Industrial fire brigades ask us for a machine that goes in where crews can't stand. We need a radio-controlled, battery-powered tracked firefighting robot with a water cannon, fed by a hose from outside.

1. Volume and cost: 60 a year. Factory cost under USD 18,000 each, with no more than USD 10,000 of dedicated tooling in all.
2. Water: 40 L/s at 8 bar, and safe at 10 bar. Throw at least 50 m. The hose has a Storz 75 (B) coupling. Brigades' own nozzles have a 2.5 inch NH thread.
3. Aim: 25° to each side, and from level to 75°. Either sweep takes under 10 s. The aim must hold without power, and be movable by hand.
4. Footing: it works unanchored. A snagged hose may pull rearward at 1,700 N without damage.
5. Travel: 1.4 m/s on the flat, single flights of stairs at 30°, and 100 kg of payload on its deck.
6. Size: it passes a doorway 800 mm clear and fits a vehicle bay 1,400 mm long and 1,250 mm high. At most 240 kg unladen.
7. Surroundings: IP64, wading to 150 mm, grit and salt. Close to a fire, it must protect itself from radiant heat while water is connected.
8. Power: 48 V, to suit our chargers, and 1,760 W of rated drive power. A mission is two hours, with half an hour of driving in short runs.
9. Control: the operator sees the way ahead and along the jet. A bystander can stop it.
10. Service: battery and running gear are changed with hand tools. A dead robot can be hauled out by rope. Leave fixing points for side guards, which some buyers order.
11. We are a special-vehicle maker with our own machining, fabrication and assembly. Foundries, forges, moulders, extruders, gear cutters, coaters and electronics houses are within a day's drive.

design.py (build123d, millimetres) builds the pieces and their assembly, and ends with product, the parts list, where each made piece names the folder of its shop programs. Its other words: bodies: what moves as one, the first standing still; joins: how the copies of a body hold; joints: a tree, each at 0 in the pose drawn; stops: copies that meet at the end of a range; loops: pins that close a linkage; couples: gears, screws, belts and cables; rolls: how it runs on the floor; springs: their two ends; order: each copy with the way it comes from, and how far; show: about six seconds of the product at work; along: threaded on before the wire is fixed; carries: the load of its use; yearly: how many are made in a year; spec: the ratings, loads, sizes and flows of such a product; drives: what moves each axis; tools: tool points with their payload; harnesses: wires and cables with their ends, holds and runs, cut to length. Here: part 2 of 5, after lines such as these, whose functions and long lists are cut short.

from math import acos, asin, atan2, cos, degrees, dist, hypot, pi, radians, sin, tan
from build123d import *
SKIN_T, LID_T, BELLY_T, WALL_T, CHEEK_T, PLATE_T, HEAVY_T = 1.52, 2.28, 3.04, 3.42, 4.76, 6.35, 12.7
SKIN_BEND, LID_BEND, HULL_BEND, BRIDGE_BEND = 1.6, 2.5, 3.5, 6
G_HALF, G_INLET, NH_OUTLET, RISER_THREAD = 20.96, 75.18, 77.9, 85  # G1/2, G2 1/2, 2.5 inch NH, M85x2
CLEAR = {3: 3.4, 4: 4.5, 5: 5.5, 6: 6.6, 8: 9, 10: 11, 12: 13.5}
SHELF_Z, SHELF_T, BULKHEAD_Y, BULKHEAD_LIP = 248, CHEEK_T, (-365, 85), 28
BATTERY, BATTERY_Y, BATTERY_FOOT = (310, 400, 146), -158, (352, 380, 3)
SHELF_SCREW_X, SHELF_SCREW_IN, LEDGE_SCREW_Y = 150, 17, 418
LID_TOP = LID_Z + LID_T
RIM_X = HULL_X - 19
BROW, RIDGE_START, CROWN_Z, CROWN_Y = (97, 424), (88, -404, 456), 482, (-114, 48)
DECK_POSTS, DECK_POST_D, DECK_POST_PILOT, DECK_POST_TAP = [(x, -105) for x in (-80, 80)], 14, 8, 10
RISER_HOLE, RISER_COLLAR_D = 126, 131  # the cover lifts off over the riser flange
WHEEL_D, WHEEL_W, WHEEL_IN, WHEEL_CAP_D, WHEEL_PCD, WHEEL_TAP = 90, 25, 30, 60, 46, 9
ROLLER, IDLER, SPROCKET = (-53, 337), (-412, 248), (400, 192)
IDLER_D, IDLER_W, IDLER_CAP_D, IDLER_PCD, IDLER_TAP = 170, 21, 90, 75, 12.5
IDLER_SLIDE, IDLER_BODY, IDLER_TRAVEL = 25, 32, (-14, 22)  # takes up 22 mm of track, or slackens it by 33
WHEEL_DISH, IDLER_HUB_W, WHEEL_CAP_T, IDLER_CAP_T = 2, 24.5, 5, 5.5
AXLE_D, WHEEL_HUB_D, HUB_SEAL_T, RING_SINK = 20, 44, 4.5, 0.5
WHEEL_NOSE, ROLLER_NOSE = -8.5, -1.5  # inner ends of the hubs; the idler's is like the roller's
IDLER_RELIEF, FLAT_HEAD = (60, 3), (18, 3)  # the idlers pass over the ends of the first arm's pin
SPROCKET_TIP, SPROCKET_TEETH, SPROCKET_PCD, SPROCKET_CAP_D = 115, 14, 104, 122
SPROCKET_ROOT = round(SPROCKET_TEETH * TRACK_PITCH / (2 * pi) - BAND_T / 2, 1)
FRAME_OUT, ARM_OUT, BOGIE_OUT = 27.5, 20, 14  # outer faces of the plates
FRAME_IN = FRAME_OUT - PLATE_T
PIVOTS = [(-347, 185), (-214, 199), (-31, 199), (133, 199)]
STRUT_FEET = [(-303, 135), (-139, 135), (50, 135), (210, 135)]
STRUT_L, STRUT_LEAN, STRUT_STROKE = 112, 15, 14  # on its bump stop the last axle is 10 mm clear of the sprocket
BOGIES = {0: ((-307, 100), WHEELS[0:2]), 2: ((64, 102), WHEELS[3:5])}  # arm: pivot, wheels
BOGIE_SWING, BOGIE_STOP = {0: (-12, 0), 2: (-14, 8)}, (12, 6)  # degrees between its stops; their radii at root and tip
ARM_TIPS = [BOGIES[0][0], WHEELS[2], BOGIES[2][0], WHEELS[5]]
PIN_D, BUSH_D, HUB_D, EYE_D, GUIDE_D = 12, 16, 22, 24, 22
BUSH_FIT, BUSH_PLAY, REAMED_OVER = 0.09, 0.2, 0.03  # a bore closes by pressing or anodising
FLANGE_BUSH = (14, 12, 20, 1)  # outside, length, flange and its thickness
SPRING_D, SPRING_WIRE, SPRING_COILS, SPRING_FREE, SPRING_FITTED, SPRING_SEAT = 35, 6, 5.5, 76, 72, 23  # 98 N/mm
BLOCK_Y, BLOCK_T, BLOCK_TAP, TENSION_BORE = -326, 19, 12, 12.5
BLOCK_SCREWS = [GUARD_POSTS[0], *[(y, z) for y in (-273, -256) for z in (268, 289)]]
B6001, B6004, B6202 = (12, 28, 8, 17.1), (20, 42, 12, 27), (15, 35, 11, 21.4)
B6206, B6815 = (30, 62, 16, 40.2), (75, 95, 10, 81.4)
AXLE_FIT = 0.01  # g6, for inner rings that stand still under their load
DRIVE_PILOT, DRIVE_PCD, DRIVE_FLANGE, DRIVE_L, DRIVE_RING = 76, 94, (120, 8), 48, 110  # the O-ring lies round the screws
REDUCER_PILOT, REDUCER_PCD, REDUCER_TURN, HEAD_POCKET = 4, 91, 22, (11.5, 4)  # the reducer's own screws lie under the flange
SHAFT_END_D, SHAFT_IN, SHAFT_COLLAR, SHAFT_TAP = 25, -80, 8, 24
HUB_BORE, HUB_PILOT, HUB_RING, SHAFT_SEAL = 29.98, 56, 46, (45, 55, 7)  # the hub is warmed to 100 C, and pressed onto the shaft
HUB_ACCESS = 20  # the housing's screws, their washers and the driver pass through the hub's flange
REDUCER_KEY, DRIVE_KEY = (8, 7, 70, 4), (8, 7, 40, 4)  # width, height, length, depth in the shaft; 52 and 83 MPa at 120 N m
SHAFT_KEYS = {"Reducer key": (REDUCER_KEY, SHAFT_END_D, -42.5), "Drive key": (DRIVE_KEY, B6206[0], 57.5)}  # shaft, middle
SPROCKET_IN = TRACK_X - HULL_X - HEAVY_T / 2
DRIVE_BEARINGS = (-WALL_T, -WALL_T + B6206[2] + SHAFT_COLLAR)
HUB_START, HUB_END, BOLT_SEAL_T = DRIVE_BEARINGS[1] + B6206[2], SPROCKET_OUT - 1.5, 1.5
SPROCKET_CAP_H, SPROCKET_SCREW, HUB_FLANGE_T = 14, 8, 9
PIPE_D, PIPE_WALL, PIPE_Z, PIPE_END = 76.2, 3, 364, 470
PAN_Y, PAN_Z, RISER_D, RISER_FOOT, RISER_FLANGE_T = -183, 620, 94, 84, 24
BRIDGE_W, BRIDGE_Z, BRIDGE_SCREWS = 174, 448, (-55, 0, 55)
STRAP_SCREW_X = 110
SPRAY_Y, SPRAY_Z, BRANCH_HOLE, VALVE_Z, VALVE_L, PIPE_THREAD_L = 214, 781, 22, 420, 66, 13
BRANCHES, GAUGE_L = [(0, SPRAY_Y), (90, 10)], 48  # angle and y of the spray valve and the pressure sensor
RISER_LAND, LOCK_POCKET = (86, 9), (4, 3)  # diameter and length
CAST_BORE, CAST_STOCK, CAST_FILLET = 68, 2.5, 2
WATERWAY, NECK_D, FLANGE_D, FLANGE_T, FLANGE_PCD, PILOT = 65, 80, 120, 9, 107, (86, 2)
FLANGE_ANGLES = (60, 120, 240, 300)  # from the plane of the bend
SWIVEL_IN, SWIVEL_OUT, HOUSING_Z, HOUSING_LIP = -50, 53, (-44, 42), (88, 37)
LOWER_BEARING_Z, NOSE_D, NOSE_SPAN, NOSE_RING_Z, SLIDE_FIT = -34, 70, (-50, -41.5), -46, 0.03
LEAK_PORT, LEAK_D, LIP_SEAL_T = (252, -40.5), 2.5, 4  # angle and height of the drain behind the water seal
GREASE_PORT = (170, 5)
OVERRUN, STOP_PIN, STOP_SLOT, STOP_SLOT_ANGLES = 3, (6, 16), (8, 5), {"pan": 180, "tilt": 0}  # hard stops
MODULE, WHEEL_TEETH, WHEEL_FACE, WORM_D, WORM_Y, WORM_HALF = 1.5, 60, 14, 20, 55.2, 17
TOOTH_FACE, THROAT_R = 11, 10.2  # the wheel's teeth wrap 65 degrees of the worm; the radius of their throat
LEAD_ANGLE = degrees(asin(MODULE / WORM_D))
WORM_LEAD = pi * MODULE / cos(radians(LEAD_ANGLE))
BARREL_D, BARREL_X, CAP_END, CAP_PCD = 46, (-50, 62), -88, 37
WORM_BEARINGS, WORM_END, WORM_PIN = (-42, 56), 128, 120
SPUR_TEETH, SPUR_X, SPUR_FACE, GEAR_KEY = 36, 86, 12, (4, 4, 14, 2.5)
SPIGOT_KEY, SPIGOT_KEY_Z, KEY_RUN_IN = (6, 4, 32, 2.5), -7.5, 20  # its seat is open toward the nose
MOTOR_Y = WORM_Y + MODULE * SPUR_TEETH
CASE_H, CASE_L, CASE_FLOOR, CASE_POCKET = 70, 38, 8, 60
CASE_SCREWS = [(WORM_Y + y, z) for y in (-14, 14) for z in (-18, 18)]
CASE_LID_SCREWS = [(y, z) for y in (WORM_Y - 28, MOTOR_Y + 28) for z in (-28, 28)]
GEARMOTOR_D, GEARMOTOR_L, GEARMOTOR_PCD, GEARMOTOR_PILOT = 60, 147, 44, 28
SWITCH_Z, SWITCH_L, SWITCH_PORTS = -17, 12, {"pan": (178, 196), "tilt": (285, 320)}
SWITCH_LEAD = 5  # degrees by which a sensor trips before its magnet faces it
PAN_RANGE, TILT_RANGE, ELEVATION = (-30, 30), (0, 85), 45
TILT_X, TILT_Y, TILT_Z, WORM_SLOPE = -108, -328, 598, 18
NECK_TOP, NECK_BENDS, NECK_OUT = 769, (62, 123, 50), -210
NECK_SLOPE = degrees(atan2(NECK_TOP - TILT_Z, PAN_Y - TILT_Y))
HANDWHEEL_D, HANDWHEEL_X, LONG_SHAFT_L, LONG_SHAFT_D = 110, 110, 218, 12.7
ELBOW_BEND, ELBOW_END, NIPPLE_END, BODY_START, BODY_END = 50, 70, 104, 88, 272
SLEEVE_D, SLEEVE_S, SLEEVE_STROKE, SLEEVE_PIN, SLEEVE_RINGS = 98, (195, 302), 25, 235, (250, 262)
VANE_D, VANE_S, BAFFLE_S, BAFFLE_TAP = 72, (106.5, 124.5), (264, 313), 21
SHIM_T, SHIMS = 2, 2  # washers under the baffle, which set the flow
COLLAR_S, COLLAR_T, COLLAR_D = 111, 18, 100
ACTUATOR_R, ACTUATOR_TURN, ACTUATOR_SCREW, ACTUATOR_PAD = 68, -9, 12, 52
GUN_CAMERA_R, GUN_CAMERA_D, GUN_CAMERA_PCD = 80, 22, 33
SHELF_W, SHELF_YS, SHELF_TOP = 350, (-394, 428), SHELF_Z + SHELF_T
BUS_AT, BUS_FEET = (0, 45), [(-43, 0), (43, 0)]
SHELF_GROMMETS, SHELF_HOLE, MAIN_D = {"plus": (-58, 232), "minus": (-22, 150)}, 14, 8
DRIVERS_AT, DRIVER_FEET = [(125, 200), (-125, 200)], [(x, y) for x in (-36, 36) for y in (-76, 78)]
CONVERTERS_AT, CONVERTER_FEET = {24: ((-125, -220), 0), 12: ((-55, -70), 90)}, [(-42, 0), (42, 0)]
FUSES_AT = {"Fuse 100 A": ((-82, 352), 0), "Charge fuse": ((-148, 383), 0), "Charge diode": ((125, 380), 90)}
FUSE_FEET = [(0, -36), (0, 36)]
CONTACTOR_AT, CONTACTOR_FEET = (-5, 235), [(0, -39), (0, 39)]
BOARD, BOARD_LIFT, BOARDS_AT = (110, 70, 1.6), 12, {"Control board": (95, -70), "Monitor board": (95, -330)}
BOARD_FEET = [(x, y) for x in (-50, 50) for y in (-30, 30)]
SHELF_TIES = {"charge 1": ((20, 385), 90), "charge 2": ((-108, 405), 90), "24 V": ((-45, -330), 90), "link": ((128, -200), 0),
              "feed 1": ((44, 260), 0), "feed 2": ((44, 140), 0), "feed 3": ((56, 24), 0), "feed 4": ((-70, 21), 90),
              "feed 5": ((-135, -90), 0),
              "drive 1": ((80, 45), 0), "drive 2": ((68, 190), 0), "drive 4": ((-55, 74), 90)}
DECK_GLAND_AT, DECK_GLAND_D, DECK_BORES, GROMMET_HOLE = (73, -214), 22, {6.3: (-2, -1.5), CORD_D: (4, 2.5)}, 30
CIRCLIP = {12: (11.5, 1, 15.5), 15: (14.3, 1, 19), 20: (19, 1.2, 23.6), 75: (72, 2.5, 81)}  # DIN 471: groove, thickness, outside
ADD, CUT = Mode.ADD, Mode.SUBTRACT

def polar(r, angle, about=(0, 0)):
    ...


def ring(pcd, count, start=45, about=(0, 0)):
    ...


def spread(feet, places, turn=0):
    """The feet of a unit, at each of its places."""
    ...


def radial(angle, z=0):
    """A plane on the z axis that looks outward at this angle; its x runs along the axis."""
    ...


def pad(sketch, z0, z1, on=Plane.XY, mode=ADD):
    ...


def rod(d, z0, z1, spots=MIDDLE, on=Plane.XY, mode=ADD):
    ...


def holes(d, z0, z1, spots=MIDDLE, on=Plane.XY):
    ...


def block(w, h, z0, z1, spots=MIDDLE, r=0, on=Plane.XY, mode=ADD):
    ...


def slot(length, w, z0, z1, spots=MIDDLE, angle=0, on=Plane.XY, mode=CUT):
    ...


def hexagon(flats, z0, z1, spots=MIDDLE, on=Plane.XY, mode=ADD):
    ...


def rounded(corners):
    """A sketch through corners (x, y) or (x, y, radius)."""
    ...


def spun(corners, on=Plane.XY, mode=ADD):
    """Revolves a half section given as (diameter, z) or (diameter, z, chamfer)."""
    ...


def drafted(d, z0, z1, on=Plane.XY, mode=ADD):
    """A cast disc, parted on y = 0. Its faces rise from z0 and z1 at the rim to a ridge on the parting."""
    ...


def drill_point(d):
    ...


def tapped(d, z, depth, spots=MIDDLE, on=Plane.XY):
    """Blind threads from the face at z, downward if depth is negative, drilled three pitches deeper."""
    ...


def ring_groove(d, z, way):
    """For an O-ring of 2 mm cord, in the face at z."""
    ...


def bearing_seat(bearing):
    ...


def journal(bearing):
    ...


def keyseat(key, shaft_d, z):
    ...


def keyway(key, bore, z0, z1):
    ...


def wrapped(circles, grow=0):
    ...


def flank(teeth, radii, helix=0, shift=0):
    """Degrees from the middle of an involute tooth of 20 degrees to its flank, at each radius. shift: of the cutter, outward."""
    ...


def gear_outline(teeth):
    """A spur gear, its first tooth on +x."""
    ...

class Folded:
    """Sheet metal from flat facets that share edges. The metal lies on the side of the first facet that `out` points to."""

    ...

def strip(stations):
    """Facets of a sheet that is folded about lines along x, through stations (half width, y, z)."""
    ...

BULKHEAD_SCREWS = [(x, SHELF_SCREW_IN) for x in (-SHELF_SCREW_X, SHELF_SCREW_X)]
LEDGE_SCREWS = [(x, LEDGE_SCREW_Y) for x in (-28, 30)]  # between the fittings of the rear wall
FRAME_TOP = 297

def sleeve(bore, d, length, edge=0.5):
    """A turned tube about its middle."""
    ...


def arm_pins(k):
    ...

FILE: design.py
def bogie_stops(k):
    """Two fingers of an arm cheek, which a bogie's axles meet at the ends of its swing."""
    (pivot, wheels), (root, tip) = BOGIES[k], BOGIE_STOP
    for wheel, swing, above in zip(wheels, BOGIE_SWING[k], (-90, 90)):
        angle = degrees(atan2(wheel[1] - pivot[1], wheel[0] - pivot[0])) + swing
        beyond = polar(dist(pivot, wheel) + 3, angle, pivot)
        yield wrapped([(*polar(AXLE_D / 2 + r, angle + above, spot), r) for spot, r in ((pivot, root), (beyond, tip))])


def make_arm_cheek(k):
    pivot, foot, tip = PIVOTS[k], STRUT_FEET[k], ARM_TIPS[k]
    slope = degrees(atan2(foot[1] - pivot[1], foot[0] - pivot[0]))
    with BuildPart() as cheek:
        pad(wrapped([(*pivot, 17), (*foot, 14)]), 0, CHEEK_T)
        pad(wrapped([(*foot, 14.5), (*tip, 14 if k in BOGIES else 17)]), 0, CHEEK_T)
        pad(wrapped([(*polar(55, slope, pivot), 13), (*tip, 13)]), 0, CHEEK_T)
        if k in BOGIES:
            for finger in bogie_stops(k):
                pad(finger, 0, CHEEK_T)
        holes(24, 0, CHEEK_T, [polar(28, 90 - STRUT_LEAN, foot)])  # room for the spring seat
        slot(24, 9, 0, CHEEK_T, [polar(34, slope, pivot)], slope)
        holes(HUB_D + 0.2, 0, CHEEK_T, [pivot])
        holes(PIN_D, 0, CHEEK_T, arm_pins(k))
        if k not in BOGIES:
            holes(AXLE_D + 0.2, 0, CHEEK_T, [tip])
    return cheek.part


def make_bogie_cheek(k):
    pivot, wheels = BOGIES[k]
    with BuildPart() as cheek:
        for wheel in wheels:
            pad(wrapped([(*pivot, 17), (*wheel, 16)]), 0, CHEEK_T)
        holes(HUB_D + 0.2, 0, CHEEK_T, [pivot])
        holes(AXLE_D + 0.2, 0, CHEEK_T, wheels)
    return cheek.part


def make_arm_hub():
    return sleeve(FLANGE_BUSH[0], HUB_D, 2 * ARM_OUT)


def make_bogie_hub():
    return sleeve(FLANGE_BUSH[0], HUB_D, 2 * BOGIE_OUT)


def make_long_bush():
    return sleeve(PIN_D + BUSH_PLAY, BUSH_D + BUSH_FIT, 42, 0.4)


def make_short_bush():
    return sleeve(PIN_D + BUSH_PLAY, BUSH_D + BUSH_FIT, 30, 0.4)


GUIDE_SEAT = STRUT_L - SPRING_SEAT - SPRING_FITTED
BUMP_T = 4
GUIDE_L = STRUT_L - SPRING_SEAT - BUMP_T - STRUT_STROKE
ROD_D, ROD_L, ROD_TAP, GUIDE_POCKET = 10, 50, 17, 16.5  # a shoulder screw, whose head is the rebound stop
GUIDE_STEP = STRUT_L - SPRING_SEAT - ROD_L


def strut_end(seat):
    return [(EYE_D, -EYE_D / 2, 1), (EYE_D, seat - 3), (SPRING_D, seat - 3, 0.5), (SPRING_D, seat)]


def spring_eye_blank():
    with BuildPart() as blank:
        spun([(0, -EYE_D / 2), *strut_end(SPRING_SEAT), (0, SPRING_SEAT)])
        tapped(8, SPRING_SEAT, -ROD_TAP)
    return blank.part


def make_spring_eye():
    with BuildPart() as eye:
        add(spring_eye_blank())
        holes(BUSH_D, -EYE_D, EYE_D, on=Plane.YZ)
    return eye.part


def spring_guide_blank():
    bore = ROD_D + REAMED_OVER
    with BuildPart() as blank:
        spun([(bore, -EYE_D / 2, 0.5), *strut_end(GUIDE_SEAT), (GUIDE_D, GUIDE_SEAT), (GUIDE_D, GUIDE_L, 1),
              (bore, GUIDE_L, 0.5)])
    return blank.part


def make_spring_guide():
    with BuildPart() as guide:
        add(spring_guide_blank())
        holes(GUIDE_POCKET, -EYE_D / 2, GUIDE_STEP)
        holes(BUSH_D, -EYE_D, EYE_D, on=Plane.YZ)
    return guide.part


def make_bump_stop():
    with BuildPart() as stop:
        rod(GUIDE_D - 2, 0, BUMP_T)
        holes(ROD_D - 0.4, 0, BUMP_T)
    return stop.part


def make_spring():
    with BuildPart() as spring:
        rod(SPRING_D, 0, SPRING_FITTED)
        holes(SPRING_D - 2 * SPRING_WIRE, 0, SPRING_FITTED)
    return spring.part


# Every wheel turns on two sealed bearings, back to back on a shoulder of its bore. Their inner faces
WHEEL_FACE_Z = WHEEL_W - WHEEL_DISH
WHEEL_RINGS = (WHEEL_NOSE + HUB_SEAL_T + RING_SINK, WHEEL_FACE_Z - RING_SINK - B6202[2])  # 28 N m on a kerb: 2.4 kN, C0 3.75
ROLLER_RINGS, IDLER_RINGS = (ROLLER_NOSE, WHEEL_RINGS[1]), (ROLLER_NOSE, IDLER_HUB_W - B6004[2])


def axle(middle, bearing, rings):
    """An axle with a journal and a DIN 471 groove at each end; middle: its corners from the centre outward."""
    d, shoulder, clip = bearing[0] - AXLE_FIT, WHEEL_IN + rings[0], WHEEL_IN + rings[1] + bearing[2]
    groove_d, clip_t, _ = CIRCLIP[bearing[0]]
    half = [*middle[:-1], (middle[-1], shoulder, 0.5), (d, shoulder), (d, clip), (groove_d, clip), (groove_d, clip + clip_t + 0.1),
            (d, clip + clip_t + 0.1), (d, clip + clip_t + 2, 0.5), (0, clip + clip_t + 2)]
    with BuildPart() as shaft:
        spun([(c[0], -c[1], *c[2:]) for c in half[::-1]] + half)
    return shaft.part


def make_wheel_axle():
    return axle([AXLE_D], B6202, WHEEL_RINGS)


def make_roller_axle():
    return axle([(25, FRAME_IN, 0.5), (AXLE_D - 0.05, FRAME_IN), AXLE_D - 0.05], B6202, ROLLER_RINGS)


def make_idler_axle():
    with BuildPart() as shaft:
        add(axle([(IDLER_BODY, FRAME_IN - 0.15, 0.5), (IDLER_SLIDE, FRAME_IN - 0.15), IDLER_SLIDE], B6004, IDLER_RINGS))
        holes(12, -20, 20, on=Plane.YZ)
    return shaft.part


def make_tension_block():
    front, back, foot, tail, belly = BLOCK_Y - BLOCK_T / 2, BLOCK_Y + BLOCK_T / 2, IDLER[1] - 15, BLOCK_SCREWS[-1][0] + 8, 260
    with BuildPart() as anchor:
        pad(rounded([(front, foot, 3), (back, foot, 3), (back, belly + 12, 9), (-284, belly, 9), (tail, belly, 4),
                     (tail, FRAME_TOP, 4), (front, FRAME_TOP, 16)]), -FRAME_IN, FRAME_IN)
        holes(TENSION_BORE, front, back, [(IDLER[1], 0)], Plane.YZ)
        for way in (-1, 1):
            tapped(6, way * FRAME_IN, -way * BLOCK_TAP, BLOCK_SCREWS)
    return anchor.part


def hub_bore(bearing, rings, nose, face):
    """Corners of two bearing seats and the shoulder between them, from the outer face inward."""
    seat, land, step = bearing_seat(bearing), bearing[1] - 5, rings[0] + bearing[2]
    return [(seat, face, 0.5), (seat, rings[1]), (land, rings[1]), (land, step), (seat, step), (seat, nose, 0.5)]


def small_wheel(nose, rings):
    with BuildPart() as wheel:
        spun([(WHEEL_HUB_D, nose, 0.5), (WHEEL_HUB_D, 0), (WHEEL_D, 0, 2), (WHEEL_D, WHEEL_W, 2), (78, WHEEL_W), (74, WHEEL_FACE_Z),
              *hub_bore(B6202, rings, nose, WHEEL_FACE_Z)])
        tapped(4, WHEEL_FACE_Z, -WHEEL_TAP, ring(WHEEL_PCD, 4))
    return wheel.part


def make_road_wheel():
    return small_wheel(WHEEL_NOSE, WHEEL_RINGS)


def make_return_roller():
    return small_wheel(ROLLER_NOSE, ROLLER_RINGS)


def hub_cap(d, t, room, pcd, screw):
    """A cap that is hollow over the axle's end."""
    with BuildPart() as cap:
        spun([(0, t - 1.8), (room, t - 1.8), (room, 0, 0.3), (d, 0), (d, t, 1), (0, t)])
        holes(CLEAR[screw], 0, t, ring(pcd, 4))
    return cap.part


def make_wheel_cap():
    return hub_cap(WHEEL_CAP_D, WHEEL_CAP_T, B6202[1] - 6, WHEEL_PCD, 4)


def make_idler():
    hub_d, relief = IDLER_RELIEF
    with BuildPart() as wheel:
        spun([(hub_d, ROLLER_NOSE, 0.5), (hub_d, relief), (IDLER_D, relief, 2), (IDLER_D, IDLER_W, 2), (IDLER_CAP_D, IDLER_W),
              (IDLER_CAP_D, IDLER_HUB_W, 0.3), *hub_bore(B6004, IDLER_RINGS, ROLLER_NOSE, IDLER_HUB_W)])
        tapped(5, IDLER_HUB_W, -IDLER_TAP, ring(IDLER_PCD, 4))
    return wheel.part


def make_idler_cap():
    return hub_cap(IDLER_CAP_D, IDLER_CAP_T, B6004[1] - 6, IDLER_PCD, 5)


# Final drive

def make_sprocket():
    tooth = rounded([(SPROCKET_ROOT - 2, -10), (SPROCKET_TIP, -5, 3), (SPROCKET_TIP, 5, 3), (SPROCKET_ROOT - 2, 10)])
    with BuildPart() as sprocket:
        with BuildSketch():
            Circle(SPROCKET_ROOT)
            with PolarLocations(0, SPROCKET_TEETH):
                add(tooth)
        extrude(amount=HEAVY_T)
        holes(28, 0, HEAVY_T, ring(162, 10, 0))
        holes(HUB_PILOT + 0.3, 0, HEAVY_T)
        holes(CLEAR[SPROCKET_SCREW], 0, HEAVY_T, ring(SPROCKET_PCD, 4, 10))
    return sprocket.part


def sprocket_hub_blank():
    back, nose = SPROCKET_IN - HUB_FLANGE_T, SHAFT_SEAL[0]
    with BuildPart() as blank:
        spun([(HUB_BORE, HUB_START, 0.5), (40, HUB_START), (nose, HUB_START + 4), (nose, DRIVE_L + 1), (HUB_PILOT, DRIVE_L + 1, 1),
              (HUB_PILOT, back), (120, back, 1), (120, SPROCKET_IN, 0.5), (HUB_PILOT, SPROCKET_IN), (HUB_PILOT, HUB_END, 1),
              (HUB_BORE, HUB_END, 0.5)])
    return blank.part


def make_sprocket_hub():  # its nose runs in the seal, and the end bolt clamps it on the bearing's inner ring
    with BuildPart() as hub:
        add(sprocket_hub_blank())
        keyway(DRIVE_KEY, HUB_BORE, HUB_START, HUB_END)
        ring_groove(HUB_RING, HUB_END, -1)
        holes(SPROCKET_SCREW, DRIVE_L, SPROCKET_IN, ring(SPROCKET_PCD, 4, 10))
        holes(HUB_ACCESS, DRIVE_L, SPROCKET_IN, ring(DRIVE_PCD, 4))
    return hub.part


def make_sprocket_cap():
    with BuildPart() as cap:
        spun([(0, 12), (84, 12), (84, 0, 0.5), (SPROCKET_CAP_D, 0, 0.5), (SPROCKET_CAP_D, SPROCKET_CAP_H, 1.5),
              (0, SPROCKET_CAP_H)])
        holes(CLEAR[SPROCKET_SCREW], 0, SPROCKET_CAP_H, ring(SPROCKET_PCD, 4, 10))
    return cap.part


def make_end_washer():
    with BuildPart() as washer:
        rod(HUB_PILOT - 1, 0, CHEEK_T)
        holes(CLEAR[10], 0, CHEEK_T)
    return washer.part


REDUCER_SCREWS = ring(REDUCER_PCD, 4, REDUCER_TURN)


def drive_housing_blank():
    (flange_d, flange_t), seat, nose = DRIVE_FLANGE, bearing_seat(B6206), -WALL_T - REDUCER_PILOT
    with BuildPart() as blank:
        spun([(seat, nose, 0.5), (DRIVE_PILOT - 0.05, nose, 1), (DRIVE_PILOT - 0.05, 0), (flange_d, 0, 0.5), (flange_d, flange_t, 1),
              (DRIVE_PILOT, flange_t), (DRIVE_PILOT, DRIVE_L, 2), (SHAFT_SEAL[1], DRIVE_L, 0.5), (SHAFT_SEAL[1], HUB_START),
              (seat, HUB_START)])
    return blank.part


def make_drive_housing():  # its pilot passes the wall and centres the reducer
    with BuildPart() as housing:
        add(drive_housing_blank())
        ring_groove(DRIVE_RING, 0, 1)
        holes(CLEAR[8], 0, DRIVE_FLANGE[1], ring(DRIVE_PCD, 4))
        holes(HEAD_POCKET[0], 0, HEAD_POCKET[1], REDUCER_SCREWS)
    return housing.part


def make_drive_shaft():
    d, end = journal(B6206), HUB_END - 0.5
    collar = (DRIVE_BEARINGS[1] - SHAFT_COLLAR, DRIVE_BEARINGS[1])
    with BuildPart() as shaft:
        spun([(0, SHAFT_IN), (SHAFT_END_D - 0.02, SHAFT_IN, 1), (SHAFT_END_D - 0.02, -5), (d, -5, 1), (d, collar[0]),
              (37, collar[0]), (37, collar[1]), (d, collar[1]), (d, end, 0.8), (0, end)])
        tapped(10, end, -SHAFT_TAP)
        for key in SHAFT_KEYS.values():
            keyseat(*key)
    return shaft.part


# Pipework

PIPE_BORE, PIPE_START, RISER_START = PIPE_D - 2 * PIPE_WALL, PAN_Y + PIPE_D, PIPE_Z + PIPE_D
RISER_TOP = PAN_Z + SWIVEL_IN


def make_feed_pipe():
    with BuildPart() as pipe:
        rod(PIPE_D, PIPE_START, PIPE_END)
        holes(PIPE_BORE, PIPE_START, PIPE_END)
        for branch in BRANCHES:
            holes(BRANCH_HOLE, 0, PIPE_D, on=radial(*branch))
    return pipe.part


INLET_THREAD_Z = (22, 42)


def make_inlet_nipple():
    start, end = INLET_THREAD_Z
    with BuildPart() as nipple:
        spun([(PIPE_BORE, 0), (PIPE_D, 0), (PIPE_D, 8), (82, 11), (82, start - 5), (71.5, start - 5), (71.5, start),
              (G_INLET, start),
              (G_INLET, end, 1.5), (WATERWAY, end), (WATERWAY, 10)])
    return nipple.part


FLANGE_LOCKS, LOCK_Z = (122, 200), 5 - RISER_FLANGE_T  # angles and height of the dog-point screws
RISER_THREAD_Z = (RISER_TOP - RISER_FLANGE_T + RISER_LAND[1] + 3, RISER_TOP - PILOT[1])


def make_riser():
    """Its two pockets are drilled through the flange, screwed home. The pair is then clocked in the welding jig."""
    seat, shoulder, (start, top) = BRIDGE_Z + CHEEK_T, RISER_TOP - RISER_FLANGE_T, RISER_THREAD_Z
    land_d, land_end = RISER_LAND[0] - 0.1, shoulder + RISER_LAND[1]
    with BuildPart() as riser:
        spun([(PIPE_BORE, RISER_START), (PIPE_D, RISER_START), (RISER_FOOT, RISER_START + 5), (RISER_FOOT, seat), (RISER_D, seat),
              (RISER_D, shoulder, 0.5), (land_d, shoulder), (land_d, land_end),
              (82, land_end), (82, start), (RISER_THREAD, start), (RISER_THREAD, top, 1.2), (PIPE_BORE, top)])
        d, floor = LOCK_POCKET[0], RISER_LAND[0] / 2 - LOCK_POCKET[1]
        for angle in FLANGE_LOCKS:
            spun([(0, RISER_D), (d, RISER_D), (d, floor), (0, floor - drill_point(d))], radial(angle, RISER_TOP + LOCK_Z), CUT)
    return riser.part


def flange_spots(turn=0):
    return [polar(FLANGE_PCD / 2, turn + a) for a in FLANGE_ANGLES]


INLET_TURN = NECK_SLOPE - WORM_SLOPE  # of a swivel's inlet screws


def make_riser_flange():
    land_d, land_end = RISER_LAND[0], RISER_LAND[1] + 1 - RISER_FLANGE_T
    with BuildPart() as flange:
        spun([(land_d, -RISER_FLANGE_T, 0.5), (FLANGE_D + 2, -RISER_FLANGE_T, 1.5), (FLANGE_D + 2, 0, 1), (PILOT[0], 0),
              (PILOT[0], -PILOT[1]), (RISER_THREAD, -PILOT[1]), (RISER_THREAD, land_end), (land_d, land_end)])
        holes(CLEAR[6], -RISER_FLANGE_T, 0, flange_spots(INLET_TURN))
        holes(11, -RISER_FLANGE_T, -FLANGE_T, flange_spots(INLET_TURN))
        for angle in FLANGE_LOCKS:
            holes(6, 0, FLANGE_D, on=radial(angle, LOCK_Z))
    return flange.part


def make_riser_collar():  # shuts the deck's hole from below
    with BuildPart() as collar:
        rod(RISER_COLLAR_D, 0, SKIN_T)
        holes(RISER_D + 0.7, 0, SKIN_T)
    return collar.part


def hat_sheet(half, top, foot, rim, z, t, r):
    facets = strip([(half, -rim, LID_TOP), (half, -foot, LID_TOP), (half, -top, z), (half, top, z), (half, foot, LID_TOP),
                    (half, rim, LID_TOP)])
    return Folded([facets[k] for k in (2, 1, 3, 0, 4)], (0, 0, 1), t, r)


def bridge_sheet():
    return hat_sheet(BRIDGE_W / 2, 100, 166, 207, BRIDGE_Z, CHEEK_T, BRIDGE_BEND)


def make_bridge():
    with BuildPart() as bridge:
        bridge_sheet().build()
        holes(RISER_FOOT + 0.4, BRIDGE_Z, BRIDGE_Z + CHEEK_T)
        slot(9, CLEAR[6], LID_TOP, LID_TOP + CHEEK_T, [(x, y) for x in BRIDGE_SCREWS for y in (-RIM_X, RIM_X)], 90)
        slot(80, 32, BRIDGE_Z, BRIDGE_Z + CHEEK_T, [(DECK_GLAND_AT[1] - PAN_Y - 20, -DECK_GLAND_AT[0])])
        holes(DECK_POST_PILOT + 0.3, BRIDGE_Z, BRIDGE_Z + CHEEK_T, [(y - PAN_Y, x) for x, y in DECK_POSTS])
    return bridge.part


def make_deck_post():  # takes a deck screw, and the payload down to the bridge
    high = CROWN_Z - BRIDGE_Z - CHEEK_T
    with BuildPart() as post:
        spun([(0, -3), (DECK_POST_PILOT, -3, 0.5), (DECK_POST_PILOT, 0), (DECK_POST_D, 0), (DECK_POST_D, high, 0.5), (0, high)])
        tapped(4, high, -DECK_POST_TAP)
    return post.part


def strap_sheet():
    return hat_sheet(14, 30, 50, STRAP_SCREW_X + 12, PIPE_Z + PIPE_D / 2, BELLY_T, 4)


def make_pipe_strap():
    with BuildPart() as strap:
        strap_sheet().build()
        slot(10, 7, LID_TOP, LID_TOP + BELLY_T, [(0, -STRAP_SCREW_X), (0, STRAP_SCREW_X)])
    return strap.part


BRANCH_SEAT = PIPE_Z + PIPE_D / 2 - VALVE_Z


def make_branch_nipple():
    with BuildPart() as nipple:
        spun([(14, BRANCH_SEAT - 3), (BRANCH_HOLE - 0.2, BRANCH_SEAT - 3, 0.5), (BRANCH_HOLE - 0.2, BRANCH_SEAT), (25, BRANCH_SEAT),
              (25, 0), (18, 0), (18, 3),
              (G_HALF, 3), (G_HALF, PIPE_THREAD_L, 1.2), (14, PIPE_THREAD_L)])
    return nipple.part


STANDPIPE_Z, BACK_NUT_H = VALVE_Z + VALVE_L - PIPE_THREAD_L, 6
STANDPIPE_D, STANDPIPE_BORE, STANDPIPE_L = 21.3, 13.8, SPRAY_Z + PIPE_THREAD_L - STANDPIPE_Z  # 1/2 inch pipe, schedule 80


def make_standpipe():
    run = PIPE_THREAD_L + 4
    neck = STANDPIPE_L - run - BACK_NUT_H
    with BuildPart() as pipe:
        spun([(STANDPIPE_BORE, 0), (G_HALF, 0, 1.2), (G_HALF, run), (STANDPIPE_D, run + 1), (STANDPIPE_D, neck - 1), (G_HALF, neck),
              (G_HALF, STANDPIPE_L, 1.2), (STANDPIPE_BORE, STANDPIPE_L)])
    return pipe.part


SPRAY_NECK, SPRAY_SEAT, SPRAY_H = 72, 87, 102
SPRAY_JET_D, SPRAY_ROWS = 2.5, (81, 74.5)
SPRAY_JETS = [(30 * k, SPRAY_ROWS[k % 2]) for k in range(12)]  # angle and height


def make_sprinkler_body():
    core = 19
    with BuildPart() as body:
        spun([(G_HALF, 0), (36, 0), (42, 4), (42, 15), (47, 16), (47, 22), (44, 23), (44, 56), (38, 62), (38, SPRAY_NECK - 2),
              (30, SPRAY_NECK), (30, SPRAY_SEAT), (9.5, SPRAY_SEAT),
              (9.5, SPRAY_SEAT + 3), (12, SPRAY_SEAT + 3), (12, SPRAY_H, 1), (0, SPRAY_H), (0, 83), (core, 83),
              (core, PIPE_THREAD_L + 3), (G_HALF, PIPE_THREAD_L + 3)])
        for jet in SPRAY_JETS:
            holes(SPRAY_JET_D, 0, 20, on=radial(*jet))
    return body.part


def make_sprinkler_cap():
    """Its upper cone fans six jets out 33 degrees from plumb, over the deck; the lower one six at 58, over monitor, nose and tracks."""
    with BuildPart() as cap:
        spun([(12, SPRAY_SEAT), (31, SPRAY_SEAT), (44, SPRAY_NECK + 5), (60, SPRAY_NECK), (62, SPRAY_NECK, 0.3), (62, SPRAY_H, 1),
              (12, SPRAY_H)])
    return cap.part


# Swivel, the same for pan and tilt

WORM_PLANE = Plane((0, WORM_Y, 0), x_dir=(0, 1, 0), z_dir=(1, 0, 0))
PORT_ANGLES = SWITCH_PORTS["pan"] + SWITCH_PORTS["tilt"]
PORT_SEAT = 56  # radius of the waist
HOUSING_TAP = 12

WHEEL_HUB_TOP = HOUSING_LIP[1] - B6815[2]
HOUSING_BORE = B6815[1] + SLIDE_FIT  # only the upper bearing's own seat is tight
SPIGOT_SEAT, SPIGOT_SEAT_Z = (*SPIGOT_KEY[:2], SPIGOT_KEY[2] + KEY_RUN_IN, SPIGOT_KEY[3]), SPIGOT_KEY_Z - KEY_RUN_IN / 2
SPIGOT_TURN = {"pan": 0, "tilt": -ELEVATION - WORM_SLOPE}
SWING = {"pan": PAN_RANGE, "tilt": (ELEVATION - TILT_RANGE[1], ELEVATION - TILT_RANGE[0])}
HARD_STOPS = {axis: (low - OVERRUN, high + OVERRUN) for axis, (low, high) in SWING.items()}
STOP_PINS = {axis: polar(FLANGE_PCD / 2, angle + SPIGOT_TURN[axis] + sum(SWING[axis]) / 2) for axis, angle in STOP_SLOT_ANGLES.items()}
STOP_PIN_DEPTH = STOP_PIN[1] - STOP_SLOT[1]


def housing_casting():
    """The outside as cast, parted on y = 0, with stock on the ends that are faced."""
    (low, high), left, right = HOUSING_Z, BARREL_X[0], BARREL_X[1] + CAST_STOCK
    lean, r = tan(radians(2)), BARREL_D / 2
    with BuildPart() as casting:
        spun([(0, low - 5), (FLANGE_D + 2, low - 5), (FLANGE_D + 2, -27), (2 * PORT_SEAT, -24), (2 * PORT_SEAT, 18), (FLANGE_D, 21),
              (FLANGE_D, high + 5), (0, high + 5)])
        fillet([edge for edge in casting.edges().filter_by(GeomType.CIRCLE) if abs(edge.radius - PORT_SEAT) < 0.01], CAST_FILLET)
        drafted(FLANGE_D + 4, low - CAST_STOCK, high + CAST_STOCK, mode=Mode.INTERSECT)
        with BuildPart(mode=Mode.PRIVATE) as barrel:
            pad(wrapped([(WORM_Y, 0, r), (0, 0, r + WORM_Y * lean)]), left - 6, 40, Plane.YZ)
            top = WORM_Y + r + 0.5
            pad(rounded([(0, -CASE_H / 2), (top, top * lean - CASE_H / 2, 5), (top, CASE_H / 2 - top * lean, 5), (0, CASE_H / 2)]),
                30, right + 3, Plane.YZ)
            pad(rounded([(left - 5, 0), (right + 3, 0), (right, top + 1), (left - 2, top + 1)]), -50, 50, mode=Mode.INTERSECT)
        add(barrel.part)
    return casting.part


def make_swivel_housing():
    (low, high), (left, right), (lip_d, lip_z) = HOUSING_Z, BARREL_X, HOUSING_LIP
    with BuildPart() as housing:
        add(housing_casting())
        block(2 * right, 200, low, high, mode=Mode.INTERSECT)
        spun([(0, low), (B6815[1] + 1, low), (HOUSING_BORE, low + 0.5), (HOUSING_BORE, WHEEL_HUB_TOP - 1),
              (bearing_seat(B6815), WHEEL_HUB_TOP), (bearing_seat(B6815), lip_z), (lip_d, lip_z), (lip_d, high), (0, high)],
             mode=CUT)
        holes(bearing_seat(B6001), left, right, on=WORM_PLANE)
        holes(BARREL_D + 2, left - 12, left, on=WORM_PLANE)
        tapped(6, low, HOUSING_TAP, flange_spots(INLET_TURN))
        tapped(5, right, -10, CASE_SCREWS, Plane.YZ)
        tapped(4, left, 10, ring(CAP_PCD, 3, 0), WORM_PLANE)
        for angle in PORT_ANGLES:
            holes(8, 40, 60, on=radial(angle, SWITCH_Z))  # M8x1
        holes(6, 40, 60, on=radial(*GREASE_PORT))
        holes(LEAK_D, 40, FLANGE_D, on=radial(*LEAK_PORT))
        holes(STOP_PIN[0], high - STOP_PIN_DEPTH, high, STOP_PINS.values())
        holes(STOP_PIN[0] - 0.2, high - STOP_PIN_DEPTH - 1, high, STOP_PINS.values())
    return housing.part


def stop_slot(axis):
    """The arc in which the housing's pin runs."""
    (low, high), r, width = HARD_STOPS[axis], FLANGE_PCD / 2, STOP_SLOT[0]
    span = high - low - degrees((width - STOP_PIN[0]) / r)
    with BuildSketch() as outline:
        SlotArc(Edge.make_three_point_arc(*[polar(r, STOP_SLOT_ANGLES[axis] + span * f) for f in (-0.5, 0, 0.5)]), width)
    return outline.sketch


def make_spigot():
    d, seat, (groove_d, clip_t, _) = B6815[0] - SLIDE_FIT, journal(B6815), CIRCLIP[B6815[0]]
    top, back, clip = SWIVEL_OUT + PILOT[1] - 0.1, HOUSING_Z[1] + 1, LOWER_BEARING_Z - clip_t - 0.15
    tip, step = NOSE_SPAN
    with BuildPart() as spigot:
        spun([(WATERWAY, tip, 0.5), (NOSE_D - 0.15, tip, 1), (NOSE_D - 0.15, step), (d, step, 0.5), (d, clip), (groove_d, clip),
              (groove_d, LOWER_BEARING_Z), (d, LOWER_BEARING_Z), (d, WHEEL_HUB_TOP - 1), (seat, WHEEL_HUB_TOP),
              (seat, HOUSING_LIP[1]), (NECK_D, HOUSING_LIP[1], 0.5), (NECK_D, back), (FLANGE_D, back, 1), (FLANGE_D, SWIVEL_OUT, 1),
              (PILOT[0] - 0.1, SWIVEL_OUT),
              (PILOT[0] - 0.1, top, 0.4), (79, top), (79, top - 1.8), (WATERWAY, top - 1.8)])
        keyseat(SPIGOT_SEAT, B6815[0], SPIGOT_SEAT_Z)
        holes(6, back, SWIVEL_OUT, flange_spots())
        for axis in HARD_STOPS:
            pad(stop_slot(axis), back, back + STOP_SLOT[1], mode=CUT)
    return spigot.part


def make_seal_ring():
    foot, seat, floor = SWIVEL_IN - PILOT[1] + 0.1, B6815[1] - 0.1, NOSE_SPAN[1] - 0.5
    groove = [(NOSE_D + more, NOSE_RING_Z + z) for more, z in ((0, 1.7), (4, 1.7), (4, -1.7), (0, -1.7))]
    with BuildPart() as gland:
        spun([(79, foot), (PILOT[0] - 0.1, foot, 0.4), (PILOT[0] - 0.1, SWIVEL_IN), (FLANGE_D + 2, SWIVEL_IN, 1),
              (FLANGE_D + 2, HOUSING_Z[0], 1), (seat, HOUSING_Z[0]),
              (seat, LOWER_BEARING_Z, 0.5), (89, LOWER_BEARING_Z), (89, floor), (NOSE_D, floor, 0.5), *groove, (NOSE_D, foot + 1.8),
              (79, foot + 1.8)])
        holes(CLEAR[6], SWIVEL_IN, HOUSING_Z[0], flange_spots(INLET_TURN))
        holes(LEAK_D, 40, FLANGE_D, on=radial(*LEAK_PORT))
    return gland.part


WHEEL_PITCH_R, WHEEL_DEDENDUM = MODULE * WHEEL_TEETH / 2 / cos(radians(LEAD_ANGLE)), 1.3 * MODULE


def flank_points(z, depth):
    """Two facing points of a gap at this height: they lie this deep under the pitch line, measured round the worm's axis."""
    reach = THROAT_R + depth
    wrap = asin(z / reach)
    rise, twist = reach * (1 - cos(wrap)), degrees(wrap) / WHEEL_TEETH
    r = WHEEL_PITCH_R - depth + rise
    half, = flank(WHEEL_TEETH, [r], LEAD_ANGLE, rise)
    return [(*polar(r, twist + angle), z) for angle in (half, 360 / WHEEL_TEETH - half)]


def worm_wheel_blank():
    tip, bore, half, foot = 2 * (WHEEL_PITCH_R + MODULE), B6815[0] + 0.1, TOOTH_FACE / 2, -WHEEL_FACE / 2
    with BuildPart() as blank:
        spun([(bore, foot, 0.5), (84, foot), (84, -half), (tip, -half), (tip, half), (84, half), (84, WHEEL_HUB_TOP, 1.5),
              (bore, WHEEL_HUB_TOP, 0.5)])
    return blank.part


def tooth_edges(z):
    """A gap's flank, round root and other flank at this height; the flanks run from root to tip."""
    fall, rise = zip(*(flank_points(z, k * MODULE) for k in (0.85, -0.1, -1.15)))
    floor = Edge.make_line(*flank_points(z, WHEEL_DEDENDUM)) @ 0.5
    return [Edge.make_three_point_arc(*points) for points in (fall, (fall[0], floor, rise[0]), rise)]


def tooth_gap(z):
    fall, root, rise = tooth_edges(z)
    return Wire([fall, root, rise, Edge.make_line(rise @ 1, fall @ 1)])


def make_worm_wheel():  # throated to the worm, for line contact: about 330 MPa at 36 N m
    gap = Solid.make_loft([tooth_gap(k * (TOOTH_FACE + 1) / 6) for k in range(-3, 4)])
    with BuildPart() as wheel:
        add(worm_wheel_blank())
        with PolarLocations(0, WHEEL_TEETH):
            add(gap, mode=CUT, clean=False)
        keyway(SPIGOT_KEY, B6815[0], -WHEEL_FACE / 2, WHEEL_HUB_TOP)
    return wheel.part


MAGNET_ANGLES = {axis: (a - SWITCH_LEAD - SWING[axis][1] - SPIGOT_TURN[axis], b + SWITCH_LEAD - SWING[axis][0] - SPIGOT_TURN[axis])
                 for axis, (a, b) in SWITCH_PORTS.items()}
LIMIT_RING_D = 92


def make_limit_ring():
    foot, top, floor = LOWER_BEARING_Z + B6815[2], -WHEEL_FACE / 2, LIMIT_RING_D / 2 - 3
    with BuildPart() as carrier:
        spun([(B6815[0] + 0.1, foot, 0.5), (81, foot), (LIMIT_RING_D, foot + 2), (LIMIT_RING_D, -12), (84, -10), (84, top),
              (B6815[0] + 0.1, top, 0.5)])
        keyway(SPIGOT_KEY, B6815[0], foot, top)
        for angle in MAGNET_ANGLES["pan"] + MAGNET_ANGLES["tilt"]:
            spun([(0, LIMIT_RING_D), (6.1, LIMIT_RING_D), (6.1, floor), (0, floor - drill_point(6.1))], radial(angle, SWITCH_Z),
                 CUT)
    return carrier.part


def worm_blank():
    d, slip, tip, neck = journal(B6001), B6001[0] - 0.04, WORM_D + 2 * MODULE, 16
    left, right = WORM_BEARINGS[0] + B6001[2], WORM_BEARINGS[1]
    with BuildPart() as blank:
        spun([(0, WORM_BEARINGS[0] - 2), (d, WORM_BEARINGS[0] - 2, 0.5), (d, left), (neck, left), (neck, -WORM_HALF - 3.5),
              (tip, -WORM_HALF), (tip, WORM_HALF),
              (neck, WORM_HALF + 3.5), (neck, right), (d, right), (d, right + 9), (slip, right + 10), (slip, WORM_END, 0.5),
              (0, WORM_END)])
    return blank.part


WORM_ROOT_W = WORM_LEAD / 2 - 2.5 * MODULE * tan(radians(20))


def make_worm():
    root, out = WORM_D / 2 - 1.25 * MODULE, WORM_D / 2 + MODULE + 0.3
    flare = WORM_ROOT_W / 2 + (out - root) * tan(radians(20))
    section = Face(Wire.make_polygon([(root, 0, -WORM_ROOT_W / 2), (out, 0, -flare), (out, 0, flare), (root, 0, WORM_ROOT_W / 2)]))
    groove = Solid.sweep(section, Wire([Edge.make_helix(WORM_LEAD, WORM_LEAD, WORM_D / 2)]), is_frenet=True)
    with BuildPart() as worm:
        add(worm_blank())
        for k in range(-5, 6):
            add(Pos(0, 0, (k - 0.5) * WORM_LEAD) * groove, mode=CUT, clean=False)
        keyseat(GEAR_KEY, B6001[0], SPUR_X)
        holes(4, -10, 10, on=radial(0, WORM_PIN))
    return worm.part


SPUR_HUB = (BARREL_X[1] + CASE_FLOOR + 0.3 - SPUR_X, BARREL_X[1] + CASE_L - 0.3 - SPUR_X)


def spur_blank():
    tip, half, (low, high) = MODULE * (SPUR_TEETH + 2), SPUR_FACE / 2, SPUR_HUB
    with BuildPart() as blank:
        spun([(12, low, 0.5), (24, low, 0.5), (24, -half), (tip, -half), (tip, half), (24, half), (24, high, 0.5), (12, high, 0.5)])
    return blank.part


def make_spur_gear():
    with BuildPart() as gear:
        pad(gear_outline(SPUR_TEETH), -SPUR_FACE / 2, SPUR_FACE / 2)
        holes(20, *SPUR_HUB)
        add(spur_blank() & Solid.make_cylinder(15, 60, Plane.XY.offset(-30)))
        keyway(GEAR_KEY, 12, *SPUR_HUB)
    return gear.part


CASE_MID, CASE_W = [((WORM_Y + MOTOR_Y) / 2, 0)], MOTOR_Y - WORM_Y + CASE_H
GEARMOTOR_SCREWS = ring(GEARMOTOR_PCD, 4, about=(MOTOR_Y, 0))
CASE_SEAT = WORM_BEARINGS[1] + B6001[2] - BARREL_X[1]


def make_gear_case():
    with BuildPart() as case:
        block(CASE_W, CASE_H, 0, CASE_L, CASE_MID, 6)
        slot(MOTOR_Y - WORM_Y + CASE_POCKET, CASE_POCKET, CASE_FLOOR, CASE_L, CASE_MID)
        holes(B6001[1], 0, CASE_SEAT, [(WORM_Y, 0)])
        holes(20, 0, CASE_FLOOR, [(WORM_Y, 0)])
        holes(GEARMOTOR_PILOT, 0, CASE_FLOOR, [(MOTOR_Y, 0)])
        holes(CLEAR[5], 0, CASE_FLOOR, CASE_SCREWS + GEARMOTOR_SCREWS)
        tapped(4, CASE_L, -12, CASE_LID_SCREWS)
    return case.part


def make_gear_lid():
    with BuildPart() as lid:
        block(CASE_W, CASE_H, 0, PLATE_T, CASE_MID, 6)
        holes(19, 0, PLATE_T, [(WORM_Y, 0)])
        holes(CLEAR[4], 0, PLATE_T, CASE_LID_SCREWS)
    return lid.part


WORM_CAP_L = BARREL_X[0] - CAP_END
WORM_CAP_GRIP = 32


def make_worm_cap():
    pilot, seat = BARREL_X[0] - WORM_BEARINGS[0], B6001[1] - 0.1
    with BuildPart() as cap:
        spun([(0, 28), (22, 28), (22, pilot), (seat, pilot, 0.5), (seat, 0), (BARREL_D + 1, 0, 0.5), (BARREL_D + 1, WORM_CAP_L, 1),
              (0, WORM_CAP_L)])
        holes(CLEAR[4], 0, WORM_CAP_L, ring(CAP_PCD, 3, 0))
        holes(7.5, WORM_CAP_GRIP, WORM_CAP_L, ring(CAP_PCD, 3, 0))
    return cap.part


SHAFT_PIN = WORM_END - WORM_PIN  # from a shaft's end


def make_shaft_coupling():
    with BuildPart() as coupling:
        add(sleeve(12, 20, 34))
        holes(4, -12, 12, [(-SHAFT_PIN - 0.5, 0), (SHAFT_PIN + 0.5, 0)], radial(0))
    return coupling.part


def make_handwheel_shaft():
    d = B6001[0] - 0.04
    with BuildPart() as shaft:
        spun([(0, 0), (d, 0, 0.5), (d, 19), (LONG_SHAFT_D, 20), (LONG_SHAFT_D, LONG_SHAFT_L - 20), (d, LONG_SHAFT_L - 19),
              (d, LONG_SHAFT_L, 0.5), (0, LONG_SHAFT_L)])
        holes(4, -12, 12, [(SHAFT_PIN, 0), (LONG_SHAFT_L - SHAFT_PIN, 0)], radial(0))
    return shaft.part


# Gooseneck and outlet

PAN_PLANE = Plane((0, PAN_Y, PAN_Z))
TILT_PLANE = Plane((TILT_X, TILT_Y, TILT_Z), x_dir=(0, *polar(1, WORM_SLOPE)), z_dir=(1, 0, 0))
BARREL_PLANE = Plane((0, TILT_Y, TILT_Z), x_dir=(1, 0, 0), z_dir=(0, *polar(1, 180 - ELEVATION)))
NECK_DOWN = Vector(0, *polar(-1, NECK_SLOPE))
NECK_FACES = (Plane((0, PAN_Y, PAN_Z + SWIVEL_OUT), x_dir=(1, 0, 0), z_dir=(0, 0, -1)),
              Plane((TILT_X + SWIVEL_IN, TILT_Y, TILT_Z), x_dir=NECK_DOWN, z_dir=(1, 0, 0)))
NECK_CORNERS = [(0, PAN_Y, NECK_TOP), (NECK_OUT, PAN_Y, NECK_TOP), (NECK_OUT, TILT_Y, TILT_Z)]
ELBOW_FACES = (Plane((TILT_X + SWIVEL_OUT, 0, 0), x_dir=(0, 0, 1), z_dir=(-1, 0, 0)), Plane.XY.offset(ELBOW_END))
DRAIN_WAY = NECK_DOWN * cos(radians(25)) + Vector(-sin(radians(25)), 0, 0)
DRAIN_PLANE = Plane(Vector(NECK_OUT + NECK_BENDS[2], TILT_Y, TILT_Z) + (DRAIN_WAY - NECK_DOWN) * NECK_BENDS[2],
                    x_dir=NECK_DOWN.cross(Vector(1, 0, 0)), z_dir=DRAIN_WAY)
DRAIN_BOSS = 64
LUG_AT = TILT_PLANE.to_local_coords(Vector(TILT_X, PAN_Y, NECK_TOP - 2))


def bent_pipe(d, faces, corners, radii, past=0, mode=ADD):
    """Straights and square bends from one end face to the other, running `past` beyond both."""
    points = [faces[0].origin + faces[0].z_dir * past, *map(Vector, corners), faces[1].origin + faces[1].z_dir * past]
    here, edges = points[0], []
    for corner, after, r in zip(points[1:], points[2:], radii):
        way = (corner - here).normalized()
        start, end = corner - way * r, corner + (after - corner).normalized() * r
        edges += [Edge.make_line(here, start), Edge.make_tangent_arc(start, way, end)]
        here = end
    mouth = Face(Wire.make_circle(d / 2, Plane(points[0], x_dir=faces[0].x_dir * 3 + faces[0].y_dir, z_dir=faces[0].z_dir)))
    sweep(mouth, Wire([*edges, Edge.make_line(here, points[-1])]), mode=mode, clean=False)


def inside_corners(part):
    corners = []
    for edge in part.edges():
        normals = [face.normal_at(edge @ 0.5) for face in part.faces() if edge in face.edges()]
        a, b = normals[0], normals[-1]
        if a.dot(b) < 0.9 and part.is_inside(edge @ 0.5 + (a - b).normalized() * 0.3):
            corners.append(edge)
    return corners


def cast_flange(face):
    drafted(FLANGE_D, 0.4 - FLANGE_T, CAST_STOCK, face)


def machine_flange(face):
    holes(FLANGE_D + 3, 0, 6, on=face)
    holes(PILOT[0], -PILOT[1], 0, on=face)
    holes(CLEAR[6], -FLANGE_T - 4, 0, flange_spots(), face)


def gooseneck_casting():
    with BuildPart() as casting:
        bent_pipe(NECK_D, NECK_FACES, NECK_CORNERS, NECK_BENDS, -1)
        for face in NECK_FACES:
            cast_flange(face)
        spun([(0, 30), (32, 30), (28, DRAIN_BOSS), (0, DRAIN_BOSS)], DRAIN_PLANE)
        fillet(inside_corners(casting.part), CAST_FILLET)
    return casting.part


def make_gooseneck():
    with BuildPart() as neck:
        add(gooseneck_casting())
        bent_pipe(CAST_BORE, NECK_FACES, NECK_CORNERS, NECK_BENDS, 1, CUT)
        for face in NECK_FACES:
            machine_flange(face)
        holes(10, 25, DRAIN_BOSS + 1, on=DRAIN_PLANE)  # M10x1
    return neck.part


def make_shaft_lug():  # welded on in a jig that is bolted to the tilt flange
    top = LUG_AT.Y - WORM_Y - NECK_D / 2
    with BuildPart() as lug:
        pad(rounded([(top - 2.05, -14), (top + 1.75, 14), (-15, 14, 13), (-15, -14, 13)]), 0, PLATE_T)
        holes(LONG_SHAFT_D + 0.8, 0, PLATE_T)
    return lug.part


def elbow_casting():
    with BuildPart() as casting:
        bent_pipe(NECK_D, ELBOW_FACES, [(0, 0, 0)], [ELBOW_BEND], -1)
        cast_flange(ELBOW_FACES[0])
        drafted(NECK_D, -3, CAST_STOCK, ELBOW_FACES[1])
        fillet(inside_corners(casting.part), CAST_FILLET)
    return casting.part


def make_outlet_elbow():
    with BuildPart() as elbow:
        add(elbow_casting())
        bent_pipe(CAST_BORE, ELBOW_FACES, [(0, 0, 0)], [ELBOW_BEND], 1, CUT)
        machine_flange(ELBOW_FACES[0])
        holes(NECK_D + 3, 0, 6, on=ELBOW_FACES[1])
    return elbow.part


def make_outlet_nipple():
    with BuildPart() as nipple:
        spun([(CAST_BORE, ELBOW_END), (NECK_D, ELBOW_END), (NECK_D, BODY_START - 6), (73, BODY_START - 6), (73, BODY_START),
              (NH_OUTLET, BODY_START),
              (NH_OUTLET, NIPPLE_END, 2), (WATERWAY, NIPPLE_END), (WATERWAY, ELBOW_END + 10)])
    return nipple.part


# Nozzle

def make_nozzle_body():
    grooves = [c for s in SLEEVE_RINGS for c in ((NECK_D - 0.1, s - 1.7), (76, s - 1.7), (76, s + 1.7), (NECK_D - 0.1, s + 1.7))]
    with BuildPart() as body:
        spun([(NH_OUTLET, BODY_START), (88, BODY_START, 1), (88, COLLAR_S, 0.5), (NECK_D - 0.1, COLLAR_S), *grooves,
              (NECK_D - 0.1, BODY_END, 1.5),
              (WATERWAY, BODY_END, 2), (WATERWAY, VANE_S[1]), (VANE_D, VANE_S[1]), (VANE_D, VANE_S[0]),
              (79, VANE_S[0]), (79, VANE_S[0] - 6), (NH_OUTLET, VANE_S[0] - 6)])
    return body.part


def make_nozzle_gasket():
    with BuildPart() as gasket:
        rod(77.5, 0, 3)
        holes(WATERWAY, 0, 3)
    return gasket.part


def make_flow_vane():
    with BuildPart() as vane:
        rod(VANE_D - 0.1, *VANE_S)
        with BuildSketch() as windows:
            Circle(WATERWAY / 2)
            Circle(9, mode=CUT)
            with PolarLocations(20, 3, 90):
                Rectangle(40, 3, mode=CUT)
            fillet(windows.vertices(), 4)
        pad(windows.sketch, *VANE_S, mode=CUT)
        holes(10, *VANE_S)
    return vane.part


STEM_D, STEM_THREAD, STEM_SHOULDER = 12.7, 15, BAFFLE_S[0] - SHIMS * SHIM_T


def make_baffle_stem():
    low, high, tip = VANE_S[1], STEM_SHOULDER, BAFFLE_S[0] + STEM_THREAD
    with BuildPart() as stem:
        spun([(0, low - STEM_THREAD), (10, low - STEM_THREAD, 1), (10, low - 3), (7.8, low - 3), (7.8, low), (STEM_D, low),
              (STEM_D, high), (7.8, high), (7.8, high + 3),
              (10, high + 3), (10, tip, 1), (0, tip)])
    return stem.part


def make_baffle():
    """Its 120 degree cone leaves a ring gap of 5.2 mm, which passes 40 L/s at 0.8 MPa; on one washer 27 L/s, on none 13."""
    back, tip = BAFFLE_S
    with BuildPart() as baffle:
        spun([(0, back), (20, back), (69, back + 14), (69, back + 17), (50, back + 20), (3, tip), (0, tip)])
        tapped(10, back, BAFFLE_TAP)
    return baffle.part


SLEEVE_SEAT = SLEEVE_D / 2 - 1


def make_pattern_sleeve():
    """Forward, it gathers the water into a jet. Drawn back, it clears the cone of fog."""
    back, mouth = SLEEVE_S
    with BuildPart() as outer:
        spun([(NECK_D, back, 1), (90, back), (94, back + 6), (94, back + 26), (SLEEVE_D, back + 28), (SLEEVE_D, mouth, 2),
              (NECK_D, mouth, 4)])
        holes(6, 0, SLEEVE_D, on=radial(0, SLEEVE_PIN))
        holes(13, SLEEVE_SEAT, SLEEVE_D, on=radial(0, SLEEVE_PIN))
    return outer.part


ROD_EYE = 3  # half the width over the flats
SLEEVE_POST_L = ACTUATOR_R - ROD_EYE - SLEEVE_SEAT


def make_sleeve_post():
    with BuildPart() as post:
        spun([(6.2, 0), (12, 0, 0.3), (12, SLEEVE_POST_L, 0.3), (6.2, SLEEVE_POST_L)])
    return post.part


GUN_CAMERA_AT = polar(GUN_CAMERA_R, -90 - ACTUATOR_TURN)
COLLAR_LOCKS = (90, 180)
ACTUATOR_SCREWS = [(-ACTUATOR_SCREW, COLLAR_T / 2), (ACTUATOR_SCREW, COLLAR_T / 2)]


def make_nozzle_collar():
    with BuildPart() as collar:
        with BuildSketch() as outline:
            add(wrapped([(0, 0, COLLAR_D / 2), (ACTUATOR_PAD - 4, -18, 4), (ACTUATOR_PAD - 4, 18, 4)]))
            add(wrapped([(*GUN_CAMERA_AT, 22), (0, 0, 26)]))
            fillet([v for v in outline.vertices() if abs(hypot(v.X, v.Y) - COLLAR_D / 2) < 0.01 and v.Y < -35 and abs(v.X) < 35], 8)
        extrude(amount=COLLAR_T)
        holes(NECK_D, 0, COLLAR_T)
        holes(GUN_CAMERA_D + 0.5, 0, COLLAR_T, [GUN_CAMERA_AT])
        tapped(3, COLLAR_T, -8, ring(GUN_CAMERA_PCD, 4, about=GUN_CAMERA_AT))
        holes(4, 30, ACTUATOR_PAD, ACTUATOR_SCREWS, Plane.YZ)
        for angle in COLLAR_LOCKS:
            holes(6, 30, COLLAR_D, on=radial(angle, COLLAR_T / 2))
    return collar.part


# Electrics

SHELF_SCREWS = [(x, y) for x, _ in BULKHEAD_SCREWS for y in (BULKHEAD_Y[0] - SHELF_SCREW_IN,
                                                             BULKHEAD_Y[1] + SHELF_SCREW_IN)] + LEDGE_SCREWS
SHELF_TAPS = [*spread(DRIVER_FEET, DRIVERS_AT), *spread(CONTACTOR_FEET, [CONTACTOR_AT]), *spread(BUS_FEET, [BUS_AT]),
              *[foot for at, turn in FUSES_AT.values() for foot in spread(FUSE_FEET, [at], turn)],
              *[foot for at, turn in CONVERTERS_AT.values() for foot in spread(CONVERTER_FEET, [at], turn)]]
STANDOFFS, STANDOFF_D, FOOT_T = spread(BOARD_FEET, BOARDS_AT.values()), 4.2, 4


def make_shelf():
    with BuildPart() as shelf:
        block(SHELF_W, SHELF_YS[1] - SHELF_YS[0], 0, SHELF_T, [(0, sum(SHELF_YS) / 2)], 8)
        holes(SHELF_HOLE, 0, SHELF_T, SHELF_GROMMETS.values())
        block(66, 45, 0, SHELF_T, [(x * 1.08, 317.5) for x, _ in DRIVERS_AT], 12, mode=CUT)
        for spot, turn in SHELF_TIES.values():
            slot(9, 4, 0, SHELF_T, spread([(-5, 0), (5, 0)], [spot], turn), 90 + turn)
        holes(7, 0, SHELF_T, SHELF_SCREWS)
        holes(4, 0, SHELF_T, SHELF_TAPS)
        holes(STANDOFF_D, 0, SHELF_T, STANDOFFS)
    return shelf.part


def make_board():
    with BuildPart() as board:
        block(*BOARD[:2], 0, BOARD[2])
        holes(3.2, 0, BOARD[2], BOARD_FEET)
    return board.part


# Bought units

LUG_T = 1.5


def studs(d, z, spots, lugs=(1, 1)):
    """Terminal studs with their nuts, which lie over so many lugs."""
    way = 1 if z > 0 else -1
    hexagon(1.7 * d, z - 3 * way, z, spots)
    rod(d, z, z + 11 * way, spots)
    for spot, count in zip(spots, lugs):
        hexagon(1.6 * d, z + way * count * LUG_T, z + way * (count * LUG_T + 4), [spot])


def port(origin, out, row=(1, 0, 0)):
    """Where a plug or a lead leaves a unit."""
    return Plane(origin, x_dir=row, z_dir=out)


def shroud(mouth, w, h, depth, pin, spots):
    block(w + 3, h + 3, -3, 0, r=1, on=mouth)
    block(w, h, -depth, 0, on=mouth, mode=CUT)
    rod(pin, -depth, -1, spots, mouth)


BUS_STUDS = (6, 12, [(-25, 0), (25, 0)])
BATTERY_PORT = port((-120, BATTERY[1] / 2 + 15, 76), (1, 0, 0), (0, 0, 1))
DRIVER_STUDS, FUSE_STUDS, CONTACTOR_STUDS, SWITCH_STUDS = (5, 17, [(0, -65), (0, -40)]), (5, 14, [(0, -15), (0, 15)]), (6, 40,
        [(0, -14), (0, 14)]), (6, -48, [(-14, 0), (14, 0)])
